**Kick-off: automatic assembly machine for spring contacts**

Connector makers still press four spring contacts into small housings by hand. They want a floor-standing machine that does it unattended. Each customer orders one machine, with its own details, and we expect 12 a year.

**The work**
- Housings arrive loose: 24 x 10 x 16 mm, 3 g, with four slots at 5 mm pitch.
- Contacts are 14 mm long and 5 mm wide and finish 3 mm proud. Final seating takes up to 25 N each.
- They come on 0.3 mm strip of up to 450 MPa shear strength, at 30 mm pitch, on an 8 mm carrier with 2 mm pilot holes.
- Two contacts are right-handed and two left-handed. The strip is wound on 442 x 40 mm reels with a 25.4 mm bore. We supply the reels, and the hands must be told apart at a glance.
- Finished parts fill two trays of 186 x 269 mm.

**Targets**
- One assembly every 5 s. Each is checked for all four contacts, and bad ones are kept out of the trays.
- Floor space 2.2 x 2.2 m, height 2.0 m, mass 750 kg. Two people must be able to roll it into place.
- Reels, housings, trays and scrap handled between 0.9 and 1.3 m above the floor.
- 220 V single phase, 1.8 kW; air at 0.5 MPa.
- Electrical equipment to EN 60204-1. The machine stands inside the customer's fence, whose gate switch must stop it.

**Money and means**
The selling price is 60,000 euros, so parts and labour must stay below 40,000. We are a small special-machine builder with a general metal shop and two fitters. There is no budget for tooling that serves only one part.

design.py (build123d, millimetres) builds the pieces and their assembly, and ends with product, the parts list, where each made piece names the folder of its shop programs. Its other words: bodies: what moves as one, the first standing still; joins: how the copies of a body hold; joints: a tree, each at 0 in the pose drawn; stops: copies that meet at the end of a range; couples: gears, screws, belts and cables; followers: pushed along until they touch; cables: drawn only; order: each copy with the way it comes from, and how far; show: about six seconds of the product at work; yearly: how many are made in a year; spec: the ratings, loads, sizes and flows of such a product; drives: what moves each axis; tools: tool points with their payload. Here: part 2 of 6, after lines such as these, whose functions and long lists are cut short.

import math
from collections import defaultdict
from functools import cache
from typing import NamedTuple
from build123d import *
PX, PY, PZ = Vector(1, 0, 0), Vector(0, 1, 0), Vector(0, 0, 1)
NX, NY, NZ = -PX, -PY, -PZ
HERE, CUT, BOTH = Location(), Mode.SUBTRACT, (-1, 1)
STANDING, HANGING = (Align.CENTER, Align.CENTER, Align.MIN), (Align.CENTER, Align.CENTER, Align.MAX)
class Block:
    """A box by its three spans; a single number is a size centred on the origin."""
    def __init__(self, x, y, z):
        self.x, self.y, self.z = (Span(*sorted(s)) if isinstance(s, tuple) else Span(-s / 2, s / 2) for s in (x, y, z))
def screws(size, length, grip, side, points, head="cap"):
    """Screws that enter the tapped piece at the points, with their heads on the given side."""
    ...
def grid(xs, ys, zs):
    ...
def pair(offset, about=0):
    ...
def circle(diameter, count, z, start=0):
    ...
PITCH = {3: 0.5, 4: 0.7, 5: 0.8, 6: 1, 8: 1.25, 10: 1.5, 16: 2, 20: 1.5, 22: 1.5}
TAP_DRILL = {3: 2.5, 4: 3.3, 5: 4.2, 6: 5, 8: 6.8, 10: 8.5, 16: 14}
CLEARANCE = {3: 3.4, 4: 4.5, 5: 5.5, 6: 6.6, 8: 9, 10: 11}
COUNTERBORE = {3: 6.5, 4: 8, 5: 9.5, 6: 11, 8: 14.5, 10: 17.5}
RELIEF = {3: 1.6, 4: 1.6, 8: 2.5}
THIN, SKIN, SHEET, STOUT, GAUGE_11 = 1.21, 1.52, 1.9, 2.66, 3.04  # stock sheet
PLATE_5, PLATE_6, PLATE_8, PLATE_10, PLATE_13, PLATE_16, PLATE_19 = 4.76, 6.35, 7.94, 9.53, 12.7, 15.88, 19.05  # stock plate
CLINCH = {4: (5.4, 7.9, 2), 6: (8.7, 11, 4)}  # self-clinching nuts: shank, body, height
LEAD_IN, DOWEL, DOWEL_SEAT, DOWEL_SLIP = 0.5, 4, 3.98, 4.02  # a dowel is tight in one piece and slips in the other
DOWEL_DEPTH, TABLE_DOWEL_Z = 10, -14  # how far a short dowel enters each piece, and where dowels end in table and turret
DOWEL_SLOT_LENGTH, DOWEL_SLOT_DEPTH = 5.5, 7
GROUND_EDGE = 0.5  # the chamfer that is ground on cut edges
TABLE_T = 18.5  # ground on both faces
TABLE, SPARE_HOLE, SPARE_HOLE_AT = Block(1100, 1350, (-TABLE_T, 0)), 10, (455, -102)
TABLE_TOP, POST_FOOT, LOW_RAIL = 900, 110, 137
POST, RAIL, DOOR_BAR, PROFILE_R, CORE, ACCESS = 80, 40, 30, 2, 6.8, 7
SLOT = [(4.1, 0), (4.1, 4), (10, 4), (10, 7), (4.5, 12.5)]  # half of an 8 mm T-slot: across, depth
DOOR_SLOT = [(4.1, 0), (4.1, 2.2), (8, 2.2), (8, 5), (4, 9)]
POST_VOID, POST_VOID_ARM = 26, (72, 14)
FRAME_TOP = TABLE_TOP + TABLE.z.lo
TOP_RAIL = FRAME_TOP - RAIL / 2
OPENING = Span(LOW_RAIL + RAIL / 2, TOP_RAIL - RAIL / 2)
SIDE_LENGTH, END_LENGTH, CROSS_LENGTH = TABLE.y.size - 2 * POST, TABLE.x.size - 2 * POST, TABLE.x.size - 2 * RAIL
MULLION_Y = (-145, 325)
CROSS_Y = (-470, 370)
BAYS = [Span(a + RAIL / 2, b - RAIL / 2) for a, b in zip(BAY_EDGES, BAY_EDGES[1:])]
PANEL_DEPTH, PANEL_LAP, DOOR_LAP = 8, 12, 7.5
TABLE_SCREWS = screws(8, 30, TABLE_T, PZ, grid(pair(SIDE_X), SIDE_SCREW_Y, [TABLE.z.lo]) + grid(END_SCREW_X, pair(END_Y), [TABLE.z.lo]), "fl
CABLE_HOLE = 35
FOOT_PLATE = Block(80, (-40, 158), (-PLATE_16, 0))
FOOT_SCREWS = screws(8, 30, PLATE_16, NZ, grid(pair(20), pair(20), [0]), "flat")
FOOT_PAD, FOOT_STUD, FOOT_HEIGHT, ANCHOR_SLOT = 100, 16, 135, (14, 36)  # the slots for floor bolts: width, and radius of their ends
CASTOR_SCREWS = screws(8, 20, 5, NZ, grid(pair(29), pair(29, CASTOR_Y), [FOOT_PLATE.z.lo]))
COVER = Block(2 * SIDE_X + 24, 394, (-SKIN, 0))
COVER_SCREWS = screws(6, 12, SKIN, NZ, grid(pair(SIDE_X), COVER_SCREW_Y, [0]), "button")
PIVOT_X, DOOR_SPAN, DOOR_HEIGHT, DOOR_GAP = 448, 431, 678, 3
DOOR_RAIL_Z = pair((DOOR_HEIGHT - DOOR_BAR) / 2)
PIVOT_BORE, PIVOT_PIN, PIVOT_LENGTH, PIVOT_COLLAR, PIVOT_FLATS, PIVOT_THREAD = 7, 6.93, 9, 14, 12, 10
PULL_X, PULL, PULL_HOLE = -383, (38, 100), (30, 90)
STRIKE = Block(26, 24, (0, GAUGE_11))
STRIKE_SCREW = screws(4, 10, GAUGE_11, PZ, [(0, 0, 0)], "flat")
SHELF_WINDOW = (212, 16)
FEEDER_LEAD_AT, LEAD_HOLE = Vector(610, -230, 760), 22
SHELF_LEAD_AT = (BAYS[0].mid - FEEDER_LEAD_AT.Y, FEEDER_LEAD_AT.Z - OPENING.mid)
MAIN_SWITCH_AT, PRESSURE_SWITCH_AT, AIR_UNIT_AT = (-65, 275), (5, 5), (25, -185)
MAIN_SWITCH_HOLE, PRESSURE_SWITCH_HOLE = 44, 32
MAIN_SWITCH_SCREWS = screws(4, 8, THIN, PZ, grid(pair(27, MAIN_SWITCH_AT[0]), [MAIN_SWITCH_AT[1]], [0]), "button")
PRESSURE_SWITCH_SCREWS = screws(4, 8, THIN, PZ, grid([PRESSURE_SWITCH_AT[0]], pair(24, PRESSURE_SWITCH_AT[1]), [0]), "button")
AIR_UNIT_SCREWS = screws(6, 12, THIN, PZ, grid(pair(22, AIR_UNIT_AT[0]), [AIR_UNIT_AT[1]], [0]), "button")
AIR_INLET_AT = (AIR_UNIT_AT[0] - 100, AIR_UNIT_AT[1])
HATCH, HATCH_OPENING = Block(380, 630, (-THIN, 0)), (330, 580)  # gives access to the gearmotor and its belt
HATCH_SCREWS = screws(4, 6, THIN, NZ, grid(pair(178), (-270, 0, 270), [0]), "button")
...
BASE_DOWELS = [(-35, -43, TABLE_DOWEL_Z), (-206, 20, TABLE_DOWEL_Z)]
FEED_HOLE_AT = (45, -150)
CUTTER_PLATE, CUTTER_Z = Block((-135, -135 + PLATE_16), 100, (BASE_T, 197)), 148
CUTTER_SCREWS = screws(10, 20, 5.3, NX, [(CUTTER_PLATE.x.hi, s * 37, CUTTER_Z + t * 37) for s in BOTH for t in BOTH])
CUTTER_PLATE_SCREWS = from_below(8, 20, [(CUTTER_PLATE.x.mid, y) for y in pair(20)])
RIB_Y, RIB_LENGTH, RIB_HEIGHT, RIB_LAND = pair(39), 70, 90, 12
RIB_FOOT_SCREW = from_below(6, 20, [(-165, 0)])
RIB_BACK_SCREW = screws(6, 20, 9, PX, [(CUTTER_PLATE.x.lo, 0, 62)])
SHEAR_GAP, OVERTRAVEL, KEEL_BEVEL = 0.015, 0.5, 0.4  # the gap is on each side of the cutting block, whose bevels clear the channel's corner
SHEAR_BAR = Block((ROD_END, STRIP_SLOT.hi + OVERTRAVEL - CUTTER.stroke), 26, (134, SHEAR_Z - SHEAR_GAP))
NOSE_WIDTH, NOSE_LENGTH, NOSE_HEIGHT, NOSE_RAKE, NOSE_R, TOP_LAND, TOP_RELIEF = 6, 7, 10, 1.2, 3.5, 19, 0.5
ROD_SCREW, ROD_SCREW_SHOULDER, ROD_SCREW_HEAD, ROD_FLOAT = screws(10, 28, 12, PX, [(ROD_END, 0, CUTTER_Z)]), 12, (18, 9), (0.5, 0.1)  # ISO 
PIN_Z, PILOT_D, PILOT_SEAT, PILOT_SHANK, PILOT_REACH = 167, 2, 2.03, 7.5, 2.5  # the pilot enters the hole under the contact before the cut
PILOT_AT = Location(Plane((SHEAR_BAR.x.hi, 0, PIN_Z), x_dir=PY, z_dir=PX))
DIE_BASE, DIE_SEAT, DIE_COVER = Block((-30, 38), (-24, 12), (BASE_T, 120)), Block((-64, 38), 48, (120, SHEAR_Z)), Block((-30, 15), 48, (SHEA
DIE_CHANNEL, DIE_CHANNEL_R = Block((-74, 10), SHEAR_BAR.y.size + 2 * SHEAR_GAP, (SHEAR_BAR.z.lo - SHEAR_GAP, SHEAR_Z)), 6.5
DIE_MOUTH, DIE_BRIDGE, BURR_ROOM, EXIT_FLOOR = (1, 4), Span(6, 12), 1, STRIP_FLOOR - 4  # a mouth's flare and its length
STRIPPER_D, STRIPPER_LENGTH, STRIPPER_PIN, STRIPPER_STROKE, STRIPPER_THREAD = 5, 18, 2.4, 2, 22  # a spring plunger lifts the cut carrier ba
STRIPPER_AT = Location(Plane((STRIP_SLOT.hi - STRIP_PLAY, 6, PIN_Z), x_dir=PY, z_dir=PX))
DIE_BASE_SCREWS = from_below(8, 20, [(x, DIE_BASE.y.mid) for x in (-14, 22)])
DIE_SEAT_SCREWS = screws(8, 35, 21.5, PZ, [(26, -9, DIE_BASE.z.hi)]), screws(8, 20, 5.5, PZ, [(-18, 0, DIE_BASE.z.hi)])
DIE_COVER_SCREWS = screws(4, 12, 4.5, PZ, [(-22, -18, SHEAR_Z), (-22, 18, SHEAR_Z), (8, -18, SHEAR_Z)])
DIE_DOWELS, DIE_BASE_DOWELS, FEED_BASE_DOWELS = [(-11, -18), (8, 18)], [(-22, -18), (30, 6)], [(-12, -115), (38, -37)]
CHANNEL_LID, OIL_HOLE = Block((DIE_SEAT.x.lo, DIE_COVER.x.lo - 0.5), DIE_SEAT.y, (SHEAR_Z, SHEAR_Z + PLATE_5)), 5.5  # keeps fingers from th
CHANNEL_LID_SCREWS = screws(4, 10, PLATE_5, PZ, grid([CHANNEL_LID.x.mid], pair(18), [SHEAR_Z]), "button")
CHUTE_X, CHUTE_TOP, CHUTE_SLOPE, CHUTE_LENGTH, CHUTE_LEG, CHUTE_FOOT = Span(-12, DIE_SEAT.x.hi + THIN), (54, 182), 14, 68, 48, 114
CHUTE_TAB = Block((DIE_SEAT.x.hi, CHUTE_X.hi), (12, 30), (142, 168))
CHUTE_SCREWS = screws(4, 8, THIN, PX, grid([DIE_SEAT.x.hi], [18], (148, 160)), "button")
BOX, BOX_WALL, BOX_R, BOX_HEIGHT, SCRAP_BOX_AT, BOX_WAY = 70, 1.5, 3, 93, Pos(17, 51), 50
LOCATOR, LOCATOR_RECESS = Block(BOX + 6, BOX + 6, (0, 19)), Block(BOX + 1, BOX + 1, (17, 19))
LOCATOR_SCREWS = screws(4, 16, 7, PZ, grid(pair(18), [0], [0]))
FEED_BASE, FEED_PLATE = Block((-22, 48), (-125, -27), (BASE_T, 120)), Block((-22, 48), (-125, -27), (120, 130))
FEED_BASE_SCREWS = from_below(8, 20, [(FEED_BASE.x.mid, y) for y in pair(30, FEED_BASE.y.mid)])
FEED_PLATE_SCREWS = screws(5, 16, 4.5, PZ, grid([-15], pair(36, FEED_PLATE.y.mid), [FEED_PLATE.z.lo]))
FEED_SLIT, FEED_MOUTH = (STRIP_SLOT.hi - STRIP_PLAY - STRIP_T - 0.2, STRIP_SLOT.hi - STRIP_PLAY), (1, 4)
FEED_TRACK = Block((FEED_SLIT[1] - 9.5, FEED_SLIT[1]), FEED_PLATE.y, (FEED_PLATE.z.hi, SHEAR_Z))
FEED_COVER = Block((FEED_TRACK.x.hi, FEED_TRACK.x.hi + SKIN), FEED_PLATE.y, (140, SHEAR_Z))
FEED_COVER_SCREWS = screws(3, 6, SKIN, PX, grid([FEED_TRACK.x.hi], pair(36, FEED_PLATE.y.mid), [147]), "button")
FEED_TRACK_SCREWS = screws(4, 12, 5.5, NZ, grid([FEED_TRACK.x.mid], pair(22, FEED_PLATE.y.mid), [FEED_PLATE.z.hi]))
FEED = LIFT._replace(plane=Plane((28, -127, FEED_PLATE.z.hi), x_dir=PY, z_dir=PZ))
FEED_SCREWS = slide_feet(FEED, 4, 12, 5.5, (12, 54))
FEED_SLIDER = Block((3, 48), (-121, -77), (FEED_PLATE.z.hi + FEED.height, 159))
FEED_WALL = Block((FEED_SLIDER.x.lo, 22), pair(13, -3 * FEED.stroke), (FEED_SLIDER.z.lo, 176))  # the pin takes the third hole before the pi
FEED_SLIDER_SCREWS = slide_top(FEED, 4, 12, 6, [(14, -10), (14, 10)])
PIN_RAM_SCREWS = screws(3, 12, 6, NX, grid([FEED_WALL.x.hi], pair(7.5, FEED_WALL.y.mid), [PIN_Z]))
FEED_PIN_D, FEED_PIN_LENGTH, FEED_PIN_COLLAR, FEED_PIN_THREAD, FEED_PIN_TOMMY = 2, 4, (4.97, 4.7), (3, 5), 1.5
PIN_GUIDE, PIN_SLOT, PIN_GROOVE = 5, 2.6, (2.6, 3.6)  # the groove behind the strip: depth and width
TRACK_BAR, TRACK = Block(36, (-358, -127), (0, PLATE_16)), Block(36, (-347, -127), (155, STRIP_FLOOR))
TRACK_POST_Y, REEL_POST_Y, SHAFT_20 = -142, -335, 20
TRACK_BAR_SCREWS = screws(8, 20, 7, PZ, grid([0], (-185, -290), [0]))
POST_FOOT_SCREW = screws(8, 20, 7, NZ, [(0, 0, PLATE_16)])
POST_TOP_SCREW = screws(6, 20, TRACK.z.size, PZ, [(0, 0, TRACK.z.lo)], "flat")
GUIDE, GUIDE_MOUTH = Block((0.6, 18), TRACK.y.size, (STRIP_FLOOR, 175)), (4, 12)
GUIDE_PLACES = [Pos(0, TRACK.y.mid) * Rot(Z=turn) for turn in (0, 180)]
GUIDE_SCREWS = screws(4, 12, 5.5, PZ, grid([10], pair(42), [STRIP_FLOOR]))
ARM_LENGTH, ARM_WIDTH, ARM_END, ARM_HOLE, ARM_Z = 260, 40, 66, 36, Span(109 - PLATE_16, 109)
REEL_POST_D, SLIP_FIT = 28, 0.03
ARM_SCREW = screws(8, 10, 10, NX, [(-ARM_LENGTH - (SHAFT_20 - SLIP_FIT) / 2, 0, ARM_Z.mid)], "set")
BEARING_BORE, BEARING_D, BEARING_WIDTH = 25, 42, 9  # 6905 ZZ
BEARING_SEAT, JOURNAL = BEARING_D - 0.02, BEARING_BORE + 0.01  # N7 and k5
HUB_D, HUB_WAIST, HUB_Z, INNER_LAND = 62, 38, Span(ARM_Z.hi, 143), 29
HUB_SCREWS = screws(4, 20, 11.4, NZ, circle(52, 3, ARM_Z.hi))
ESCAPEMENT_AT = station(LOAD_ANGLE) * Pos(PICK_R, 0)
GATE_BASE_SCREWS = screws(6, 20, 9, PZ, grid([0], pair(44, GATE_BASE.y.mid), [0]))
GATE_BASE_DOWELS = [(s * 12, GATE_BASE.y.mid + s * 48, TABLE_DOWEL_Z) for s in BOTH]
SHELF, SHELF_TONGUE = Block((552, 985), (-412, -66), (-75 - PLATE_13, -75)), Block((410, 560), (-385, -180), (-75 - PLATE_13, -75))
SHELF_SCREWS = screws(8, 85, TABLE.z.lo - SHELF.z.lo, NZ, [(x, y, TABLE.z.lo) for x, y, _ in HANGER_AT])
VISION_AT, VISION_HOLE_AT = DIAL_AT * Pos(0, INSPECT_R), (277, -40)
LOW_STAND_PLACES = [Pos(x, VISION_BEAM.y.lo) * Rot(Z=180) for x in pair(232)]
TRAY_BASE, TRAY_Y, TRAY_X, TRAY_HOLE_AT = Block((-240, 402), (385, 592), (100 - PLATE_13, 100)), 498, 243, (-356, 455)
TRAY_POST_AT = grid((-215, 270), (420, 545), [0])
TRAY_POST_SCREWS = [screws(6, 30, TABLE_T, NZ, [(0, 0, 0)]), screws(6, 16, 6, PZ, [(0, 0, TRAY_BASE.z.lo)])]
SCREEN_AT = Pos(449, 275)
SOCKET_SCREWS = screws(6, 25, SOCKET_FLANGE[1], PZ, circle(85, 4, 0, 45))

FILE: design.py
SCREEN_BOX, SCREEN_LID = Block((-47, 53), 300, (500, 685)), Block((53, 90), 300, (500, 685))
SCREEN_BOX_CORNER = 3 * SHEET  # each flange ends this far from the corner, where one bevel breaks the edges of both
SCREEN_BRACE = Block((-40, 36), SCREEN_BOX.y.size - 2 * SHEET, (SCREEN_BOX.z.lo + SHEET, SCREEN_BOX.z.mid))  # ties the box's sides to the post
SCREEN_BOX_SCREWS = screws(5, 12, SHEET + PLATE_5, PZ, circle(68, 4, SCREEN_BOX.z.lo, 45), "button")
CLASP = Block(pair(18, SCREEN_BOX.x.hi), (SCREEN_BOX.y.hi, SCREEN_BOX.y.hi + PLATE_8), pair(55, SCREEN_BOX.z.mid - 25))
CLASP_PLACES = [HERE, Pos(0, 0, 2 * CLASP.z.mid) * Rot(X=180)]
CLASP_SCREWS = screws(4, 10, 4, PY, grid(pair(10, CLASP.x.mid), [CLASP.y.lo], pair(40, CLASP.z.mid)), "button")
DISPLAY_Y, DISPLAY, DISPLAY_HOLE, DISPLAY_GLASS = -30, (204, 150), (176, 126), (152, 92)
DISPLAY_SCREWS = screws(4, 8, SHEET, NX, grid([SCREEN_LID.x.hi], pair(95, DISPLAY_Y), pair(69, SCREEN_LID.z.mid)), "button")
BUTTON_D, BUTTON_PLACES = 22, [Location(Plane((SCREEN_LID.x.hi, 108, SCREEN_LID.z.mid + k * 52), z_dir=PX)) for k in (1, 0, -1)]  # IEC 60947-5-1, 22 mm
LAMP_D, LAMP_FOOT, LAMP_TIER, LAMP_HOLE = 50, (72, 12), 50, 18
LAMP_SCREWS = screws(4, 8, SHEET, NZ, circle(54, 3, SCREEN_BOX.z.hi), "button")


# ================================================================ Features
def block(b, mode=Mode.ADD):
    with Locations((b.x.mid, b.y.mid, b.z.mid)):
        Box(b.x.size, b.y.size, b.z.size, mode=mode)


def boss(diameter, starts, way, length, mode=Mode.ADD):
    with Locations(*(Plane(Vector(p), z_dir=way) for p in starts)):
        Cylinder(diameter / 2, length, align=STANDING, mode=mode)


def disc(diameter, z, mode=Mode.ADD):
    boss(diameter, [(0, 0, z[0])], PZ, z[1] - z[0], mode)


def prism(plane, corners, amount, both=False, mode=Mode.ADD):
    """Extrudes an outline; a corner with a third number is rounded to that radius."""
    with BuildSketch(plane) as outline:
        Polygon(*(c[:2] for c in corners), align=None)
        for x, y, radius in (c for c in corners if len(c) == 3):
            fillet(outline.vertices().sort_by_distance((x, y, 0))[0], radius)
    extrude(outline.sketch, amount / (1 + both), dir=plane.z_dir, both=both, mode=mode)


def pocket(b, radius, mode=CUT):
    with BuildSketch(Plane((b.x.mid, b.y.mid, b.z.lo))) as outline:
        RectangleRounded(b.x.size, b.y.size, radius)
    extrude(outline.sketch, b.z.size, mode=mode)


def bevel_rim(plate, edge):
    if edge:
        chamfer(plate.faces().filter_by(Plane.XY).edges(), edge)


def turned(profile):
    """Revolves a profile of (diameter, z) about z."""
    with BuildSketch(Plane.XZ) as half:
        Polygon(*((d / 2, z) for d, z in profile), align=None)
    revolve(half.sketch, Axis.Z)


def ring(bore, diameter, z, edge=LEAD_IN):
    lo, hi = z
    inside = [(bore + 2 * edge, hi), (bore, hi - edge), (bore, lo + edge), (bore + 2 * edge, lo)] if bore else [(0, hi), (0, lo)]
    turned([(diameter - 2 * edge, lo), (diameter, lo + edge), (diameter, hi - edge), (diameter - 2 * edge, hi), *inside])


def clear(*joints):
    for s in joints:
        with Locations(*s.places):
            Cylinder(CLEARANCE[s.size] / 2, s.grip + 0.01, align=HANGING, mode=CUT)


def sunk(*joints, reach=20):
    """Clearance holes with their counterbores or countersinks."""
    for s in joints:
        clear(s)
        with Locations(*s.places):
            if s.head == "flat":
                Cone(s.size / 2, 1.12 * s.size + 0.02, 0.62 * s.size + 0.02, align=HANGING, mode=CUT)
            else:
                Cylinder(COUNTERBORE[s.size] / 2, reach, align=STANDING, mode=CUT)


def thread_span(s, through=0):
    """Where the thread lies below a screw's seat."""
    return (-through, s.length + 0.6) if s.head == "set" else (s.grip, s.grip + through if through else s.length + 1.5 * PITCH[s.size])


def tap(*joints, through=0, drilled=True):
    """Tapped holes: through so much metal, or blind, with the tap drill's run-out below the thread."""
    for s in joints:
        start, end = thread_span(s, through)
        with Locations(*(p * Pos(0, 0, -start) for p in s.places)):
            Cylinder(s.size / 2, end - start, align=HANGING, mode=CUT)
        if drilled and not through:
            radius = TAP_DRILL[s.size] / 2
            with Locations(*(p * Pos(0, 0, -end - 2 * PITCH[s.size]) for p in s.places)):
                Cylinder(radius, 2 * PITCH[s.size] + 1, align=STANDING, mode=CUT)
                Cone(0, radius, 0.6 * radius, align=HANGING, mode=CUT)


def dowel_holes(diameter, points, z, way, depth=DOWEL_DEPTH + 2):
    boss(diameter, [(*tuple(p)[:2], z) for p in points], way, depth, CUT)


def dowel_slot(dowel, centre, z=0):
    """A blind slot in the underside at z; it points at the round fit, so that the distance between the two is free."""
    at, to = (Vector(*tuple(p)[:2], z) for p in (dowel, centre))
    with BuildSketch(Plane(at, x_dir=to - at, z_dir=PZ)) as outline:
        SlotOverall(DOWEL_SLOT_LENGTH, DOWEL_SLIP)
    extrude(outline.sketch, DOWEL_SLOT_DEPTH, mode=CUT)


def hole_and_slot(dowels, thickness):
    dowel_holes(DOWEL_SLIP, dowels[:1], 0, PZ, thickness)
    dowel_slot(dowels[1], dowels[0])


def mouth(at, inward, side, size, z):
    """Flares a channel's wall at its entry: at is the wall's corner, and side points into the metal."""
    corner, (flare, run) = Vector(at), size
    prism(Plane.XY.offset(z[0]), [tuple(p)[:2] for p in (corner, corner + inward * run, corner + side * flare)], z[1] - z[0], mode=CUT)


def nut_seats(s, sheet):
    """Where self-clinching nuts stand on the far face of a sheet."""
    return [p * Pos(0, 0, -s.grip - sheet) * Rot(X=180) for p in s.places]


def clinch_holes(sheet, *joints):
    for s in joints:
        with Locations(*nut_seats(s, sheet)):
            Cylinder(CLINCH[s.size][0] / 2, sheet, align=HANGING, mode=CUT)


def bent(plane, outside, thickness, length):
    """Sheet folded through square left turns; outside is its outer face, and the inner radius is one thickness."""
    points = [Vector(p) for p in outside]
    left = [PZ.cross((b - a).normalized()) * thickness for a, b in zip(points, points[1:])]
    inside = [p + a + b for p, a, b in zip(points, [Vector(), *left], [*left, Vector()])]
    folds = lambda line, radius: [(p.X, p.Y, radius)[:3 if 0 < k < len(line) - 1 else 2] for k, p in enumerate(line)]
    prism(plane, folds(points, 2 * thickness) + folds(inside, thickness)[::-1], length, both=True)


def pan(plane, width, length, depth, thickness):
    """A sheet with four flanges toward +z and a relief in each corner."""
    for across, along, way in ((width, length, plane.x_dir), (length, width, plane.y_dir)):
        section = Plane(plane.origin, x_dir=way, z_dir=way.cross(plane.z_dir))
        bent(section, [(-across / 2, depth), (-across / 2, 0), (across / 2, 0), (across / 2, depth)], thickness, along - 6 * thickness)


def profile(plane, size, length):
    """A T-slot profile about the plane's normal."""
    cells = pair(RAIL / 2) if size == POST else (0,)
    half = DOOR_SLOT if size == DOOR_BAR else SLOT
    with BuildSketch(plane) as section:
        RectangleRounded(size, size, PROFILE_R)
        with Locations(*(Rot(Z=90 * k) * Pos(size / 2, c) for k in range(4) for c in cells)):
            Polygon(*((-depth, w) for w, depth in half), *((-depth, -w) for w, depth in half[::-1]), align=None, mode=CUT)
        with Locations(*((x, y) for x in cells for y in cells)):
            Circle(CORE / 2, mode=CUT)
        if size == POST:
            for sides in ((POST_VOID, POST_VOID), POST_VOID_ARM, POST_VOID_ARM[::-1]):
                RectangleRounded(*sides, PROFILE_R, mode=CUT)
    extrude(section.sketch, length / 2, both=True)


def end_screws(axis, length, lip=SLOT[1][1]):
    """A button head in each end of a profile; the head slides in the slot of the next profile."""
    a, b = (screws(8, 20, lip, axis * s, [axis * s * length / 2], "button") for s in BOTH)
    return a._replace(places=a.places + b.places)


def key_holes(way, points, size):
    boss(ACCESS, [Vector(p) - way * size / 2 for p in points], way, size, CUT)


def transfer_at(t):
    return station(t.angle) * Pos(t.start, 0)


def stand_places(module):
    return [Pos(x, BEAM_Y.hi) for x in STAND_X[module]]


STRIP_PLACES = [station(angle) * Pos(DIE_R, 0) for angle in STRIP_ANGLES]
BOX_PLACES = [*(p * SCRAP_BOX_AT for p in STRIP_PLACES), station(PRESS_ANGLE) * REJECT_BOX_AT]
CABLE_HOLES = {
    **{t.name: (transfer_at(t) * Pos(TRANSFER_HOLE_X[t.module], TRANSFER_HOLE_Y)).position for t in TRANSFERS},
    **{f"strip {k + 1}": (p * Pos(*FEED_HOLE_AT)).position for k, p in enumerate(STRIP_PLACES)},
    "vision": (VISION_AT * Pos(*VISION_HOLE_AT)).position, "tray": Vector(TRAY_HOLE_AT), "screen": SCREEN_AT.position, "dial": DIAL_AT.position, "cam": DIAL_AT.position + CAM_HOLE_AT}
PASS_PLACES = [Location(Plane((p.X, 0, PASS_Z), x_dir=PX, z_dir=PY)) for p in CABLE_HOLES.values() if p.Y < CONTROL_PANEL_AT.position.Y]
STAND_PLACES = [*(transfer_at(t) * p for t in TRANSFERS for p in stand_places(t.module)), *(VISION_AT * p for p in LOW_STAND_PLACES)]
DOWEL_PAIRS = [[(frame * Pos(p)).position for p in points] for frames, points in ((STRIP_PLACES, BASE_DOWELS), ([station(PRESS_ANGLE)], PUNCH_BASE_DOWELS), ([ESCAPEMENT_AT], GATE_BASE_DOWELS))
               for frame in frames]
LONG_DOWELS = [(frame * Pos(STAND_DOWEL)).position for frame in STAND_PLACES] + [first for first, _ in DOWEL_PAIRS]
SHORT_DOWELS = [second for _, second in DOWEL_PAIRS]


# ================================================================ Made pieces: cabinet
def make_corner_post():
    with BuildPart() as post:
        profile(Plane.XY.offset((FRAME_TOP - POST_FOOT) / 2), POST, FRAME_TOP - POST_FOOT)
        levels = (LOW_RAIL - POST_FOOT, TOP_RAIL - POST_FOOT)
        key_holes(PX, grid([0], [-RAIL / 2], levels), POST)
        key_holes(PY, grid([-RAIL / 2], [0], levels), POST)
        tap(FOOT_SCREWS, drilled=False)
    return post.part


def make_side_rail():
    with BuildPart() as rail:
        profile(Plane.XZ, RAIL, SIDE_LENGTH)
        key_holes(PZ, grid([0], MULLION_Y, [0]), RAIL)
        key_holes(PX, grid([0], CROSS_Y, [0]), RAIL)
        tap(end_screws(PY, SIDE_LENGTH), drilled=False)
    return rail.part


def plain_rail(plane, size, length):
    with BuildPart() as rail:
        profile(plane, size, length)
        tap(end_screws(plane.z_dir, length, (DOOR_SLOT if size == DOOR_BAR else SLOT)[1][1]), drilled=False)
    return rail.part


def make_end_rail():
    return plain_rail(Plane.YZ, RAIL, END_LENGTH)


def make_cross_rail():
    return plain_rail(Plane.YZ, RAIL, CROSS_LENGTH)


def make_mullion():
    return plain_rail(Plane.XY, RAIL, OPENING.size)


def make_door_rail():
    return plain_rail(Plane.YZ, DOOR_BAR, DOOR_SPAN - DOOR_BAR)


def make_door_stile():
    with BuildPart() as stile:
        profile(Plane.XY, DOOR_BAR, DOOR_HEIGHT)
        key_holes(PX, grid([0], [0], DOOR_RAIL_Z), DOOR_BAR)
        for s in BOTH:
            boss(PIVOT_BORE, [PZ * s * DOOR_HEIGHT / 2], NZ * s, PIVOT_LENGTH + 2, CUT)
    return stile.part


def threaded_end(size, length):
    """The profile of a thread that hangs from z = 0, with its relief and chamfer."""
    root, relief = size - 1.3 * PITCH[size], RELIEF[size]
    return [(0, -length), (root, -length), (size, -length + (size - root) / 2), (size, -relief), (root, -relief), (root, 0)]


def make_door_pivot():
    with BuildPart() as pivot:
        tip = DOOR_GAP + PIVOT_LENGTH
        turned([*threaded_end(8, PIVOT_THREAD), (PIVOT_COLLAR, 0), (PIVOT_COLLAR, DOOR_GAP), (PIVOT_PIN, DOOR_GAP), (PIVOT_PIN, tip - LEAD_IN), (PIVOT_PIN - 2 * LEAD_IN, tip), (0, tip)])
        for s in BOTH:
            block(Block(PIVOT_COLLAR, (s * PIVOT_FLATS / 2, s * PIVOT_COLLAR), (0, DOOR_GAP)), CUT)
    return pivot.part


def make_door_strike():
    with BuildPart() as strike:
        pocket(STRIKE, 3, Mode.ADD)
        sunk(STRIKE_SCREW)
    return strike.part


def window(plane, size, depth, radius=2):
    with BuildSketch(plane) as outline:
        RectangleRounded(*size, radius)
    extrude(outline.sketch, depth, mode=CUT)


LOUVRE_PLACES = [Pos(0, (k - (FAN_SLOTS - 1) / 2) * FAN_SLOT_PITCH) for k in range(FAN_SLOTS)]


def louvre(at):
    for place in LOUVRE_PLACES:
        window(Plane(at * place), FAN_SLOT, THIN)


DOOR_FACE = Plane((-DOOR_SPAN / 2, -PANEL_DEPTH / 2, 0), x_dir=PX, z_dir=PY)
PULL_FACE = DOOR_FACE.shift_origin((PULL_X, -PANEL_DEPTH / 2, 0))


def make_door_panel():
    with BuildPart() as panel:
        pan(DOOR_FACE, DOOR_SPAN - DOOR_BAR + 2 * DOOR_LAP, DOOR_HEIGHT - 2 * DOOR_BAR + 2 * DOOR_LAP, PANEL_DEPTH, THIN)
        window(PULL_FACE, PULL_HOLE, THIN)
    return panel.part


def wall_panel(bay):
    pan(Plane.XY, bay.size + 2 * PANEL_LAP, OPENING.size + 2 * PANEL_LAP, PANEL_DEPTH, THIN)


def make_side_panel():
    with BuildPart() as panel:
        wall_panel(BAYS[0])
    return panel.part


def make_shelf_panel():
    with BuildPart() as panel:
        wall_panel(BAYS[0])
        window(Plane((BAYS[0].mid - SHELF_TONGUE.y.mid, TABLE_TOP + SHELF.z.mid - OPENING.mid)), SHELF_WINDOW, THIN)
        boss(LEAD_HOLE, [SHELF_LEAD_AT], PZ, THIN, CUT)
    return panel.part


def make_switch_panel():
    with BuildPart() as panel:
        wall_panel(BAYS[2])
        window(Plane(MAIN_SWITCH_AT), [MAIN_SWITCH_HOLE] * 2, THIN)
        window(Plane(PRESSURE_SWITCH_AT), [PRESSURE_SWITCH_HOLE] * 2, THIN)
        boss(LEAD_HOLE, [AIR_INLET_AT], PZ, THIN, CUT)
        boss(DRY_PORT, [AIR_UNIT_AT], PZ, THIN, CUT)
        clear(MAIN_SWITCH_SCREWS, PRESSURE_SWITCH_SCREWS, AIR_UNIT_SCREWS, DUMP_VALVE_SCREWS)
    return panel.part


def make_hatch_panel():
    with BuildPart() as panel:
        wall_panel(BAYS[1])
        window(Plane.XY, HATCH_OPENING, THIN, 10)
        clinch_holes(THIN, HATCH_SCREWS)
    return panel.part


def make_hatch():
    with BuildPart() as hatch:
        pocket(HATCH, 10, Mode.ADD)
        clear(HATCH_SCREWS)
    return hatch.part


def make_vent_panel():
    with BuildPart() as panel:
        wall_panel(BAYS[2])
        louvre(OUTLET_AT)
        boss(GLAND + 0.5, [GLAND_AT], PZ, THIN, CUT)
    return panel.part


def make_fan_panel():
    with BuildPart() as panel:
        wall_panel(BAYS[0])
        louvre(INTAKE_AT)
        clear(FAN_SCREWS.at(INTAKE_AT))
    return panel.part


def make_bottom_cover():
    with BuildPart() as cover:
        pocket(COVER, 3, Mode.ADD)
        clear(COVER_SCREWS)
    return cover.part


def make_foot_plate():
    with BuildPart() as plate:
        pocket(FOOT_PLATE, 5, Mode.ADD)
        disc(FOOT_STUD, FOOT_PLATE.z, CUT)  # M16
        sunk(FOOT_SCREWS)
        tap(CASTOR_SCREWS, through=PLATE_16)
    return plate.part


def back_panel():
    x, y, z = BACK_PANEL.x, BACK_PANEL.y, BACK_PANEL.z
    bent(Plane.YZ, [(y.hi, z.hi), (0, z.hi), (0, z.lo), (y.hi, z.lo)], STOUT, x.size)
    for at in WINDOW_PLACES:
        window(Plane(at), WINDOW, STOUT, WINDOW_R)
    clear(*BACK_PANEL_SCREWS)


upper_row = lambda *xs: [Pos(x, 0, UPPER_ROW) for x in xs]
MANIFOLD_PLACES, TANK_PLACE = [Pos(x, 0, z) for x, z in MANIFOLD_AT], Pos(TANK_AT[0], 0, TANK_AT[1])
WALL_DEVICES = {"Servo drive": upper_row(*SERVO_DRIVE_X), "Vision computer": upper_row(COMPUTER_X), "Feeder controller": upper_row(*FEEDER_CONTROL_X)}
DRY_MANIFOLD_PLACE = Pos(0, 0, UPPER_ROW)
CONTROL_PANEL_SCREWS = wall_screws(SERVO_DRIVE).at(*sum(WALL_DEVICES.values(), [])), STRIP_SCREWS.at(Pos(0, 0, LOWER_ROW), Pos(0, 0, DUCT_Z)), EARTH_STUD.at(PANEL_EARTH), SPACER_SEATS
VALVE_PANEL_SCREWS = wall_screws(MANIFOLD).at(*MANIFOLD_PLACES, DRY_MANIFOLD_PLACE), TANK_SCREWS.at(TANK_PLACE)


def make_control_panel():
    with BuildPart() as panel:
        back_panel()
        clinch_holes(STOUT, *CONTROL_PANEL_SCREWS)
        boss(CABLE_HOLE, [p.position for p in PASS_PLACES], PY, STOUT, CUT)
    return panel.part


def make_panel_cover():
    with BuildPart() as cover:
        x, y, z = PANEL_COVER.x, PANEL_COVER.y, PANEL_COVER.z
        pan(Plane((0, y.lo, z.mid), x_dir=PX, z_dir=PY), x.size, z.size, y.size, THIN)
        louvre(COVER_FAN_AT)
        clear(PANEL_COVER_SCREWS, FAN_SCREWS.at(COVER_FAN_AT))
    return cover.part


def make_valve_panel():
    with BuildPart() as panel:
        back_panel()
        clinch_holes(STOUT, *VALVE_PANEL_SCREWS)
    return panel.part


def make_table(edge=GROUND_EDGE):
    with BuildPart() as table:
        pocket(TABLE, 3, Mode.ADD)
        bevel_rim(table, edge)
        boss(CABLE_HOLE, CABLE_HOLES.values(), NZ, TABLE_T, CUT)
        if edge:
            chamfer(table.faces().sort_by(Axis.Z)[-1].inner_wires().edges(), edge)
        boss(SPARE_HOLE, [SPARE_HOLE_AT], NZ, TABLE_T, CUT)  # M10
        dowel_holes(DOWEL_SEAT, LONG_DOWELS + SHORT_DOWELS, 0, NZ, TABLE_T)
        for seat, at in zip(INDEXER_SEATS, INDEXER_DOWELS):
            dowel_holes(seat, [DIAL_AT.position + at], 0, NZ, TABLE_T)
        window(Plane(DIAL_AT.position + (CAM_X, PULLEY_Y.mid, TABLE.z.lo)), BELT_SLOT, TABLE_T, 10)
        sunk(TABLE_SCREWS)
        clear(TRAY_POST_SCREWS[0].at(*map(Pos, TRAY_POST_AT)), GUARD_SCREWS.at(DIAL_AT))
        tap(*(s.at(DIAL_AT) for s in (INDEXER_SCREWS, MOTOR_FOOT_SCREWS, CAM_SENSOR_SCREWS)),
            STAND_SCREWS.at(*STAND_PLACES), BASE_SCREWS.at(*STRIP_PLACES), TRACK_BAR_SCREWS.at(*STRIP_PLACES), LOCATOR_SCREWS.at(*BOX_PLACES), PUNCH_BASE_SCREWS.at(station(PRESS_ANGLE)),
            GATE_BASE_SCREWS.at(ESCAPEMENT_AT), SOCKET_SCREWS.at(SCREEN_AT), SHELF_SCREWS, EARTH_STUD.at(TABLE_EARTH), through=TABLE_T)
    return table.part


# ================================================================ Made pieces: dial
def make_dial():
    with BuildPart() as dial:
        disc(DIAL_D, DIAL_Z)
        disc(SPIGOT_D + SPIGOT_PLAY, DIAL_Z, CUT)
        sunk(DIAL_SCREWS)
        tap(NEST_SCREWS.at(*NEST_PLACES), through=DIAL_Z.size)
        boss(PUNCH_HOLE, [p.position for p in NEST_PLACES], NZ, DIAL_Z.size, CUT)
        dowel_slot(DIAL_DOWEL, (0, 0), DIAL_Z.lo)
        boss(DOWEL_SEAT, [(p * Pos(x, y)).position for p in NEST_PLACES for x, y, _ in NEST_DOWELS], NZ, DIAL_Z.size, CUT)
    return dial.part


def make_fixed_disc():
    with BuildPart() as plate:
        disc(DISC_D, DISC_Z)
        disc(CENTRE_BORE, DISC_Z, CUT)
        sunk(DISC_SCREWS, BLOW_POST_SCREW.at(Rot(Z=BLOW_ANGLE)))
        tap(SENSOR_BLOCK_SCREWS.at(*(Rot(Z=a) for a in SENSOR_ANGLES)), through=PLATE_10)
    return plate.part


def nest_holes():
    boss(PUNCH_HOLE, [(0, 0)], PZ, NEST.z.hi, CUT)
    boss(DOWEL_SLIP, NEST_DOWELS, PZ, 2 * NEST.z.hi, CUT)
    sunk(NEST_SCREWS)


def make_nest_base():
    with BuildPart() as base:
        pocket(NEST_BASE, 6, Mode.ADD)
        nest_holes()
    return base.part


def make_nest():
    with BuildPart() as nest:
        pocket(NEST, 4, Mode.ADD)
        pocket(Block(HOUSING.x.size + 2 * HOUSING_PLAY, HOUSING.y.size + 2 * HOUSING_PLAY, HOUSING.z), HOUSING_R)
        chamfer(nest.faces().sort_by(Axis.Z)[-1].inner_wires()[0].edges(), NEST_LEAD_IN)
        nest_holes()
    return nest.part


def make_motor_foot():
    with BuildPart() as foot:
        y, z = MOTOR_FOOT.y, MOTOR_FOOT.z
        bent(Plane.YZ.offset(CAM_X), [(y.hi, z.lo), (y.hi, z.hi), (y.lo, z.hi)], PLATE_5, MOTOR_FOOT.x.size)
        slots = [((CAM_X, y.hi, MOTOR_Z), MOTOR_BOSS), *((p.position, CLEARANCE[6]) for p in GEARHEAD_SCREWS.places)]
        for at, width in slots:  # the motor slides down to tension the belt
            with BuildSketch(Plane(at, x_dir=PZ, z_dir=NY)):
                SlotCenterToCenter(BELT_TAKE_UP, width)
            extrude(amount=PLATE_5, mode=CUT)
        clear(MOTOR_FOOT_SCREWS)
    return foot.part


def hood(size, foot):
    """A pan that is open toward -y; the flange that lies on the table is cut back to let the belt through."""
    pan(Plane((size.x.mid, size.y.hi, size.z.mid), x_dir=PX, z_dir=NY), size.x.size, size.z.size, size.y.size, SHEET)
    block(Block(size.x, (size.y.lo, size.y.hi - GUARD_FOOT), foot), CUT)


def make_motor_guard():
    with BuildPart() as guard:
        hood(MOTOR_GUARD, (MOTOR_GUARD.z.hi - SHEET, MOTOR_GUARD.z.hi))
        boss(KEY_HOLE, [p.position for p in GUARD_SCREWS.places], NZ, MOTOR_GUARD.z.size, CUT)
        clear(GUARD_SCREWS)
    return guard.part


def make_belt_guard():
    with BuildPart() as guard:
        hood(GUARD, (0, SHEET))
        block(Block(GUARD.x, (0, INDEXER_FOOT.y.hi + 2), (0, GUARD_STEP)), CUT)  # it steps over the indexer's foot
        clinch_holes(SHEET, GUARD_SCREWS)
    return guard.part


def make_flag_cam():
    with BuildPart() as cam:
        bore = CAMSHAFT_D + SLIP_FIT
        turned([(bore + 2 * LEAD_IN, 0), (FLAG_D, 0), (FLAG_D, FLAG_T), (FLAG_HUB, FLAG_T), (FLAG_HUB, FLAG_LENGTH), (bore + 2 * LEAD_IN, FLAG_LENGTH), (bore, FLAG_LENGTH - LEAD_IN), (bore, LEAD_IN)])
        block(Block(FLAG_D, (FLAG_NOTCH_R, FLAG_D), (0, FLAG_T)), CUT)  # the flat opens the sensor during the dwell
        tap(FLAG_SCREW, through=2)
    return cam.part


def make_sensor_block():
    with BuildPart() as holder:
        block(SENSOR_BLOCK)
        block(SENSOR_STEP, CUT)
        sunk(SENSOR_BLOCK_SCREWS)
        boss(FIBRE_D, [(SENSOR_STEP.x.hi, 0, FIBRE_Z)], PX, SENSOR_BLOCK.x.size, CUT)  # M4
    return holder.part


def make_blow_post():
    with BuildPart() as post:
        ring(0, BLOW_POST_D, BLOW_POST_Z)
        tap(BLOW_POST_SCREW.at(Pos(-BLOW_POST_R, 0)))
    return post.part


def make_blow_arm():
    with BuildPart() as arm:
        pocket(BLOW_ARM, 4, Mode.ADD)
        boss(BLOW_POST_D + SLIP_FIT, [(BLOW_POST_R, 0, BLOW_ARM.z.lo)], PZ, BLOW_ARM.z.size, CUT)
        tap(SHIELD_SCREWS, NOZZLE, through=BLOW_ARM.z.size)
        tap(BLOW_ARM_SCREW, through=2)
    return arm.part

def make_dirt_shield():
    with BuildPart() as shield:
        y, z = SHIELD.y, SHIELD.z
        bent(Plane.YZ.offset(SHIELD.x.mid), [(y.hi, z.lo), (y.hi, z.hi), (y.lo, z.hi), (y.lo, z.lo)], THIN, SHIELD.x.size)
        boss(CLEARANCE[6], [(NEST_R, 0, z.hi)], NZ, THIN, CUT)
        clear(SHIELD_SCREWS)
    return shield.part


# ================================================================ Made pieces: transfers
def stand(height):
    with BuildPart() as post:
        (lo, hi), (across, down) = STAND_FOOT, STAND_BEVEL
        prism(Plane.YZ, [(lo, 0), (hi, 0), (hi, STAND_SHOE), (STAND_WIDTH, STAND_SHOE, STAND_R), (STAND_WIDTH, height - down), (STAND_WIDTH - across, height),
                         (0, height), (0, STAND_SHOE, STAND_R), (lo, STAND_SHOE)], PLATE_16, both=True)
        clear(STAND_SCREWS)
        dowel_holes(DOWEL_SLIP, [STAND_DOWEL], 0, PZ, STAND_SHOE + 2)
        tap(beam_screws(height))
    return post.part


def make_stand():
    return stand(STAND_HEIGHT)


def make_low_stand():
    return stand(LOW_STAND_HEIGHT)


def beam(module):
    with BuildPart() as bar:
        block(Block((0, module.length), BEAM_Y, BEAM_Z))
        sunk(beam_screws(STAND_HEIGHT).at(*stand_places(module)), module_screws(module).at(MODULE_AT))
        tap(ANCHOR_SCREWS.at(Pos(ANCHOR_X[module], 0)), through=BEAM_Y.size)
    return bar.part


def make_beam():
    return beam(SHORT)


def make_long_beam():
    return beam(LONG)


def make_chain_anchor():
    with BuildPart() as anchor:
        bent(Plane.YZ, [(ANCHOR.y.hi, ANCHOR.z.hi), (ANCHOR.y.lo, ANCHOR.z.hi), (ANCHOR.y.lo, ANCHOR.z.lo)], SHEET, ANCHOR.x.size)
        boss(CLEARANCE[4], grid(pair(ANCHOR_HOLES / 2), [ANCHOR.y.hi - 7], [ANCHOR.z.hi]), NZ, SHEET, CUT)
        clear(ANCHOR_SCREWS)
    return anchor.part


def make_chain_plate():
    with BuildPart() as plate:
        pocket(CHAIN_PLATE, 2, Mode.ADD)
        boss(CLEARANCE[4], grid(pair(ANCHOR_HOLES / 2, CHAIN_PLATE.x.mid), [CHAIN_HOLE_Y], [0]), PZ, GAUGE_11, CUT)
        clear(CHAIN_SCREWS)
    return plate.part


def head_plate(size, offset):
    with BuildPart() as plate:
        block(size)
        sunk(carriage_screws(SHORT).at(Pos(offset, 0) * MODULE_AT), LIFT_SCREWS)
        tap(CHAIN_SCREWS.at(Pos(offset, 0, size.z.hi)))
    return plate.part


def make_head_plate():
    return head_plate(HEAD_PLATE, 0)


def make_outfeed_plate():
    return head_plate(OUT_PLATE, OUT_OFFSET)


def make_gripper_seat():
    with BuildPart() as seat:
        block(SEAT)
        sunk(SEAT_SCREWS, GRIP_SCREWS, FIXED_JAW_SCREWS)
    return seat.part


def moving_jaw(face, _, tip, relief=0):
    with BuildPart() as jaw:
        x, z, front = JAW_PLATE.x, JAW_PLATE.z, face - relief
        heel = [(x.lo, z.lo), (front - FINGER, z.lo, JAW_R)] if front - FINGER > x.lo else []
        pad = [(face, tip + JAW_PAD), (front, tip + JAW_PAD + relief, JAW_R)] if relief else []
        prism(Plane.XZ, [*heel, (front - FINGER, tip), (face, tip), *pad, (front, z.lo, JAW_R), (x.hi, z.lo), (x.hi, z.hi), (x.lo, z.hi)], JAW_PLATE.y.size, both=True)
        clear(JAW_SCREWS)
    return jaw.part


def fixed_jaw(_, face, tip, shoulder=0):
    with BuildPart() as jaw:
        block(Block((face - shoulder, FIXED_JAW.x.hi), FIXED_JAW.y, FIXED_JAW.z))
        block(Block((face, face + FINGER), JAW_PLATE.y, (tip, FIXED_JAW.z.lo)))
        if shoulder:
            block(Block((face - shoulder, face), JAW_PLATE.y, (SHOULDER_Z, FIXED_JAW.z.lo)))
        tap(FIXED_JAW_SCREWS)
    return jaw.part


def make_contact_jaw():
    return moving_jaw(*CONTACT_JAWS, JAW_RELIEF)


def make_contact_anvil():
    return fixed_jaw(*CONTACT_JAWS, SHOULDER)


def make_housing_jaw():
    return moving_jaw(*HOUSING_JAWS)


def make_housing_anvil():
    return fixed_jaw(*HOUSING_JAWS)


def make_press_holder():
    with BuildPart() as holder:
        block(PRESS_HOLDER)
        block(PRESS_TOE)
        sunk(PRESS_HOLDER_SCREWS, PRESS_BLOCK_SCREWS)
        tap(CUP, through=PRESS_TOE.z.size)
    return holder.part


def make_press_block():
    with BuildPart() as tool:
        block(PRESS_BLOCK)
        block(PRESS_FACE)
        tap(PRESS_BLOCK_SCREWS, through=PRESS_BLOCK.z.size)
    return tool.part


def make_punch_base():
    with BuildPart() as base:
        block(PUNCH_BASE)
        sunk(PUNCH_RAM_SCREWS, PUNCH_BASE_SCREWS)
        hole_and_slot(PUNCH_BASE_DOWELS, PUNCH_BASE.z.size)
    return base.part


def make_holding_punch():
    with BuildPart() as punch:
        turned([*threaded_end(*PUNCH_THREAD), (PUNCH_D, 0), (PUNCH_D, PUNCH_LENGTH - LEAD_IN), (PUNCH_D - 2 * LEAD_IN, PUNCH_LENGTH), (0, PUNCH_LENGTH)])
        boss(PUNCH_TOMMY[0], [(-PUNCH_D, 0, PUNCH_TOMMY[1])], PX, 2 * PUNCH_D, CUT)
    return punch.part


# ================================================================ Made pieces: strip stations
RIB_PLACES = [Pos(0, y) for y in RIB_Y]
TRACK_POST_PLACES = [Pos(0, TRACK_POST_Y), Pos(0, REEL_POST_Y)]


def make_station_base():
    with BuildPart() as base:
        prism(Plane.XY, [(*p, 5) for p in BASE_OUTLINE], BASE_T)
        sunk(BASE_SCREWS, CUTTER_PLATE_SCREWS, RIB_FOOT_SCREW.at(*RIB_PLACES), DIE_BASE_SCREWS, FEED_BASE_SCREWS)
        hole_and_slot(BASE_DOWELS, BASE_T)
        dowel_holes(DOWEL_SEAT, DIE_BASE_DOWELS + FEED_BASE_DOWELS, 0, PZ, BASE_T)
    return base.part


def make_cutter_plate():
    with BuildPart() as plate:
        block(CUTTER_PLATE)
        sunk(CUTTER_SCREWS, RIB_BACK_SCREW.at(*RIB_PLACES))
        tap(CUTTER_PLATE_SCREWS)
    return plate.part


def make_cutter_rib():
    with BuildPart() as rib:
        back = CUTTER_PLATE.x.lo
        prism(Plane.XZ, [(back, BASE_T), (back, RIB_HEIGHT), (back - RIB_LAND, RIB_HEIGHT), (back - RIB_LENGTH, BASE_T + RIB_LAND), (back - RIB_LENGTH, BASE_T)], PLATE_13, both=True)
        tap(RIB_FOOT_SCREW, RIB_BACK_SCREW)
    return rib.part


def make_cutting_block(bevel=KEEL_BEVEL):
    """Its top edge parts the contact from the carrier, and its +y edge chops the spent carrier against the die seat."""
    with BuildPart() as cutter:
        (back, edge), (under, top), (across, along) = SHEAR_BAR.x, SHEAR_BAR.z, ROD_FLOAT
        land, web = edge - TOP_LAND, ROD_SCREW.grip - along
        prism(Plane.XZ, [(back, under), (edge - NOSE_RAKE, under), (edge, top), (land, top), (land - 2, top - TOP_RELIEF), (back, top - TOP_RELIEF)], SHEAR_BAR.y.size, both=True)
        if bevel:
            chamfer(cutter.edges().filter_by(Axis.X).group_by(Axis.Z)[0], bevel)
        pocket(Block(pair(NOSE_LENGTH, edge), (-NOSE_WIDTH / 2, -SHEAR_BAR.y.size), (top - NOSE_HEIGHT, top)), NOSE_R)  # the incoming carrier bends freely here
        boss(ROD_SCREW_SHOULDER + 2 * across, [(back, 0, CUTTER_Z)], PX, web, CUT)
        boss(ROD_SCREW_HEAD[0] + 2 * across, [(back + web, 0, CUTTER_Z)], PX, SHEAR_BAR.x.size, CUT)
        boss(PILOT_SEAT, [PILOT_AT.position], NX, PILOT_SHANK + 1, CUT)
    return cutter.part


def make_die_base():
    with BuildPart() as base:
        block(DIE_BASE)
        tap(DIE_BASE_SCREWS, *DIE_SEAT_SCREWS)
        dowel_holes(DOWEL_SLIP, DIE_BASE_DOWELS, DIE_BASE.z.lo, PZ)
        dowel_holes(DOWEL_SEAT, DIE_BASE_DOWELS, DIE_BASE.z.hi, NZ)
    return base.part


def make_die_seat(stock=0):
    """stock: what is left in the channel for grinding."""
    with BuildPart() as seat:
        block(DIE_SEAT)
        pocket(Block(DIE_CHANNEL.x, DIE_CHANNEL.y.size - 2 * stock, (DIE_CHANNEL.z.lo + stock, SHEAR_Z)), DIE_CHANNEL_R)
        block(Block(STRIP_SLOT, (DIE_SEAT.y.lo, 0), (STRIP_FLOOR, SHEAR_Z)), CUT)
        mouth((STRIP_SLOT.hi, DIE_SEAT.y.lo), PY, PX, DIE_MOUTH, (STRIP_FLOOR, SHEAR_Z))
        block(Block(STRIP_SLOT, (0, DIE_SEAT.y.hi), (EXIT_FLOOR, SHEAR_Z)), CUT)  # the chopped piece drops under the next one, and tips into the chute
        sunk(*DIE_SEAT_SCREWS, reach=DIE_SEAT.z.size)
        tap(DIE_COVER_SCREWS, CHANNEL_LID_SCREWS, CHUTE_SCREWS)
        boss(STRIPPER_D, [STRIPPER_AT.position], PX, STRIPPER_THREAD, CUT)  # M5
        boss(CLEARANCE[STRIPPER_D], [STRIPPER_AT.position + PX * STRIPPER_THREAD], PX, DIE_SEAT.x.hi, CUT)
        dowel_holes(DOWEL_SEAT, DIE_DOWELS, SHEAR_Z, NZ)
        dowel_holes(DOWEL_SLIP, DIE_BASE_DOWELS, DIE_SEAT.z.lo, PZ)
    return seat.part


def make_die_cover():
    with BuildPart() as cover:
        block(DIE_COVER)
        pocket(Block(STRIP_SLOT, (2 * DIE_COVER.y.lo, DIE_BRIDGE.lo), DIE_COVER.z), 1.7)  # its +x wall is the die edge
        mouth((STRIP_SLOT.hi, DIE_COVER.y.lo), PY, PX, DIE_MOUTH, DIE_COVER.z)
        pocket(Block(STRIP_SLOT, (DIE_BRIDGE.hi, 2 * DIE_COVER.y.hi), DIE_COVER.z), 1.7)  # open over the chopped piece
        block(Block(STRIP_SLOT, DIE_COVER.y, (SHEAR_Z, SHEAR_Z + BURR_ROOM)), CUT)
        sunk(DIE_COVER_SCREWS)
        dowel_holes(DOWEL_SLIP, DIE_DOWELS, SHEAR_Z, PZ)
    return cover.part


def make_channel_lid():
    with BuildPart() as lid:
        pocket(CHANNEL_LID, 2, Mode.ADD)
        boss(OIL_HOLE, [(CHANNEL_LID.x.mid, 0, SHEAR_Z)], PZ, PLATE_5, CUT)
        clear(CHANNEL_LID_SCREWS)
    return lid.part


def make_scrap_chute():
    with BuildPart() as chute:
        down = Vector(0, 0, -1).rotate(Axis.X, CHUTE_SLOPE)
        section = Plane(Vector(CHUTE_X.mid, *CHUTE_TOP) + down * CHUTE_LENGTH / 2, x_dir=PX, z_dir=down)
        half = CHUTE_X.size / 2
        bent(section, [(-half, CHUTE_LEG), (-half, 0), (half, 0), (half, CHUTE_LEG)], THIN, CHUTE_LENGTH)
        block(Block(CHUTE_X, (-BOX, DIE_SEAT.y.hi + 2), (0, 2 * SHEAR_Z)), CUT)
        block(Block(CHUTE_X, 4 * BOX, (0, CHUTE_FOOT)), CUT)
        block(CHUTE_TAB)
        clear(CHUTE_SCREWS)
    return chute.part


def box_wall(height):
    with BuildPart() as wall:
        pocket(Block(BOX, BOX, (SKIN, height)), BOX_R, Mode.ADD)
        pocket(Block(BOX - 2 * BOX_WALL, BOX - 2 * BOX_WALL, (SKIN, height)), BOX_R - BOX_WALL)
    return wall.part


def make_scrap_box():
    return box_wall(BOX_HEIGHT)


def make_box_floor():
    with BuildPart() as floor:
        pocket(Block(BOX, BOX, (0, SKIN)), BOX_R, Mode.ADD)
    return floor.part


def make_box_locator():
    with BuildPart() as locator:
        pocket(LOCATOR, 6, Mode.ADD)
        pocket(LOCATOR_RECESS, BOX_R + 0.5)
        sunk(LOCATOR_SCREWS)
    return locator.part


def make_feed_base():
    with BuildPart() as base:
        block(FEED_BASE)
        tap(FEED_BASE_SCREWS, FEED_PLATE_SCREWS)
        dowel_holes(DOWEL_SLIP, FEED_BASE_DOWELS, FEED_BASE.z.lo, PZ)
    return base.part


def make_feed_plate():
    with BuildPart() as plate:
        block(FEED_PLATE)
        sunk(FEED_PLATE_SCREWS, FEED_TRACK_SCREWS, FEED_SCREWS)
    return plate.part


def make_feed_track():
    with BuildPart() as track:
        block(FEED_TRACK)
        block(Block(FEED_SLIT, FEED_TRACK.y, (STRIP_FLOOR, FEED_TRACK.z.hi)), CUT)
        mouth((FEED_SLIT[0], FEED_TRACK.y.lo), PY, NX, FEED_MOUTH, (STRIP_FLOOR, FEED_TRACK.z.hi))
        block(Block((FEED_TRACK.x.hi - PIN_GROOVE[0], FEED_TRACK.x.hi), FEED_TRACK.y, pair(PIN_GROOVE[1] / 2, PIN_Z)), CUT)
        tap(FEED_TRACK_SCREWS, FEED_COVER_SCREWS)
    return track.part


def make_feed_cover():
    with BuildPart() as cover:
        block(FEED_COVER)
        with BuildSketch(Plane((FEED_COVER.x.lo, FEED_WALL.y.mid + FEED.stroke / 2, PIN_Z), x_dir=PY, z_dir=PX)):
            SlotCenterToCenter(FEED.stroke + 2, PIN_SLOT)
        extrude(amount=SKIN, mode=CUT)
        mouth((FEED_COVER.x.lo, FEED_COVER.y.lo), PY, PX, FEED_MOUTH, (STRIP_FLOOR - 1, FEED_COVER.z.hi))
        clear(FEED_COVER_SCREWS)
    return cover.part


def make_feed_slider():
    with BuildPart() as slider:
        block(FEED_SLIDER)
        block(FEED_WALL)
        clear(FEED_SLIDER_SCREWS)
        sunk(PIN_RAM_SCREWS)
        boss(PIN_GUIDE, [(FEED_WALL.x.lo, FEED_WALL.y.mid, PIN_Z)], PX, FEED_WALL.x.size, CUT)
    return slider.part


def make_feed_pin(stock=0):
    """stock: what is left on the collar for grinding."""
    with BuildPart() as pin:
        collar, seat = FEED_PIN_COLLAR[0] + 2 * stock, FEED_PIN_COLLAR[1]
        tip = seat + FEED_PIN_LENGTH
        turned([*threaded_end(*FEED_PIN_THREAD), (collar, 0), (collar, seat), (FEED_PIN_D, seat), (FEED_PIN_D, tip - 1), (FEED_PIN_D / 2, tip), (0, tip)])
        boss(FEED_PIN_TOMMY, [(-collar, 0, seat / 2)], PX, 2 * collar, CUT)
    return pin.part


def make_track_bar():
    with BuildPart() as bar:
        block(TRACK_BAR)
        sunk(TRACK_BAR_SCREWS, POST_FOOT_SCREW.at(*TRACK_POST_PLACES))
    return bar.part


def make_track_post():
    with BuildPart() as post:
        ring(0, SHAFT_20, (PLATE_16, TRACK.z.lo))
        tap(POST_FOOT_SCREW, POST_TOP_SCREW)
    return post.part


def make_reel_post():
    with BuildPart() as post:
        ring(0, REEL_POST_D, (PLATE_16, ARM_Z.lo))
        ring(0, SHAFT_20 - SLIP_FIT, (PLATE_16, TRACK.z.lo))
        tap(POST_FOOT_SCREW, POST_TOP_SCREW)
    return post.part


def make_straightening_track():
    with BuildPart() as track:
        block(TRACK)
        sunk(POST_TOP_SCREW.at(*TRACK_POST_PLACES))
        tap(GUIDE_SCREWS.at(*GUIDE_PLACES), through=TRACK.z.size)
    return track.part


def make_strip_guide():
    with BuildPart() as guide:
        (near, far), end, (flare, run) = GUIDE.x, GUIDE.y.hi, GUIDE_MOUTH
        prism(Plane.XY.offset(GUIDE.z.lo), [(far, -end), (far, end), (near + flare, end), (near, end - run), (near, run - end), (near + flare, -end)], GUIDE.z.size)
        sunk(GUIDE_SCREWS)
    return guide.part


def make_reel_arm():
    with BuildPart() as arm:
        with BuildSketch(Plane.XY.offset(ARM_Z.lo)) as outline:
            with Locations((-ARM_LENGTH / 2, 0)):
                SlotCenterToCenter(ARM_LENGTH, ARM_WIDTH)
            Circle(ARM_END / 2)
            fillet(outline.vertices().filter_by_position(Axis.X, -ARM_END / 2, -ARM_WIDTH / 4), ARM_WIDTH / 2)
        extrude(amount=ARM_Z.size)
        disc(ARM_HOLE, ARM_Z, CUT)
        boss(SHAFT_20, [(-ARM_LENGTH, 0, ARM_Z.lo)], PZ, ARM_Z.size, CUT)
        sunk(HUB_SCREWS)
        tap(ARM_SCREW, through=2)
    return arm.part


def make_bearing_housing():
    with BuildPart() as hub:
        (lo, hi), seats = HUB_Z, pair(HUB_Z.size / 2 - BEARING_WIDTH, HUB_Z.mid)
        turned([(BEARING_SEAT + 2 * LEAD_IN, lo), (HUB_D - 2 * LEAD_IN, lo), (HUB_D, lo + LEAD_IN), (HUB_D, hi - LEAD_IN), (HUB_D - 2 * LEAD_IN, hi), (BEARING_SEAT + 2 * LEAD_IN, hi), (BEARING_SEAT, hi - LEAD_IN),
                (BEARING_SEAT, seats[1]), (HUB_WAIST, seats[1]), (HUB_WAIST, seats[0]), (BEARING_SEAT, seats[0]), (BEARING_SEAT, lo + LEAD_IN)])
        tap(HUB_SCREWS)
    return hub.part


def make_bearing_spacer():
    with BuildPart() as spacer:
        ring(BEARING_BORE + 0.2, INNER_LAND, pair(HUB_Z.size / 2 - BEARING_WIDTH, HUB_Z.mid), 0.3)
    return spacer.part
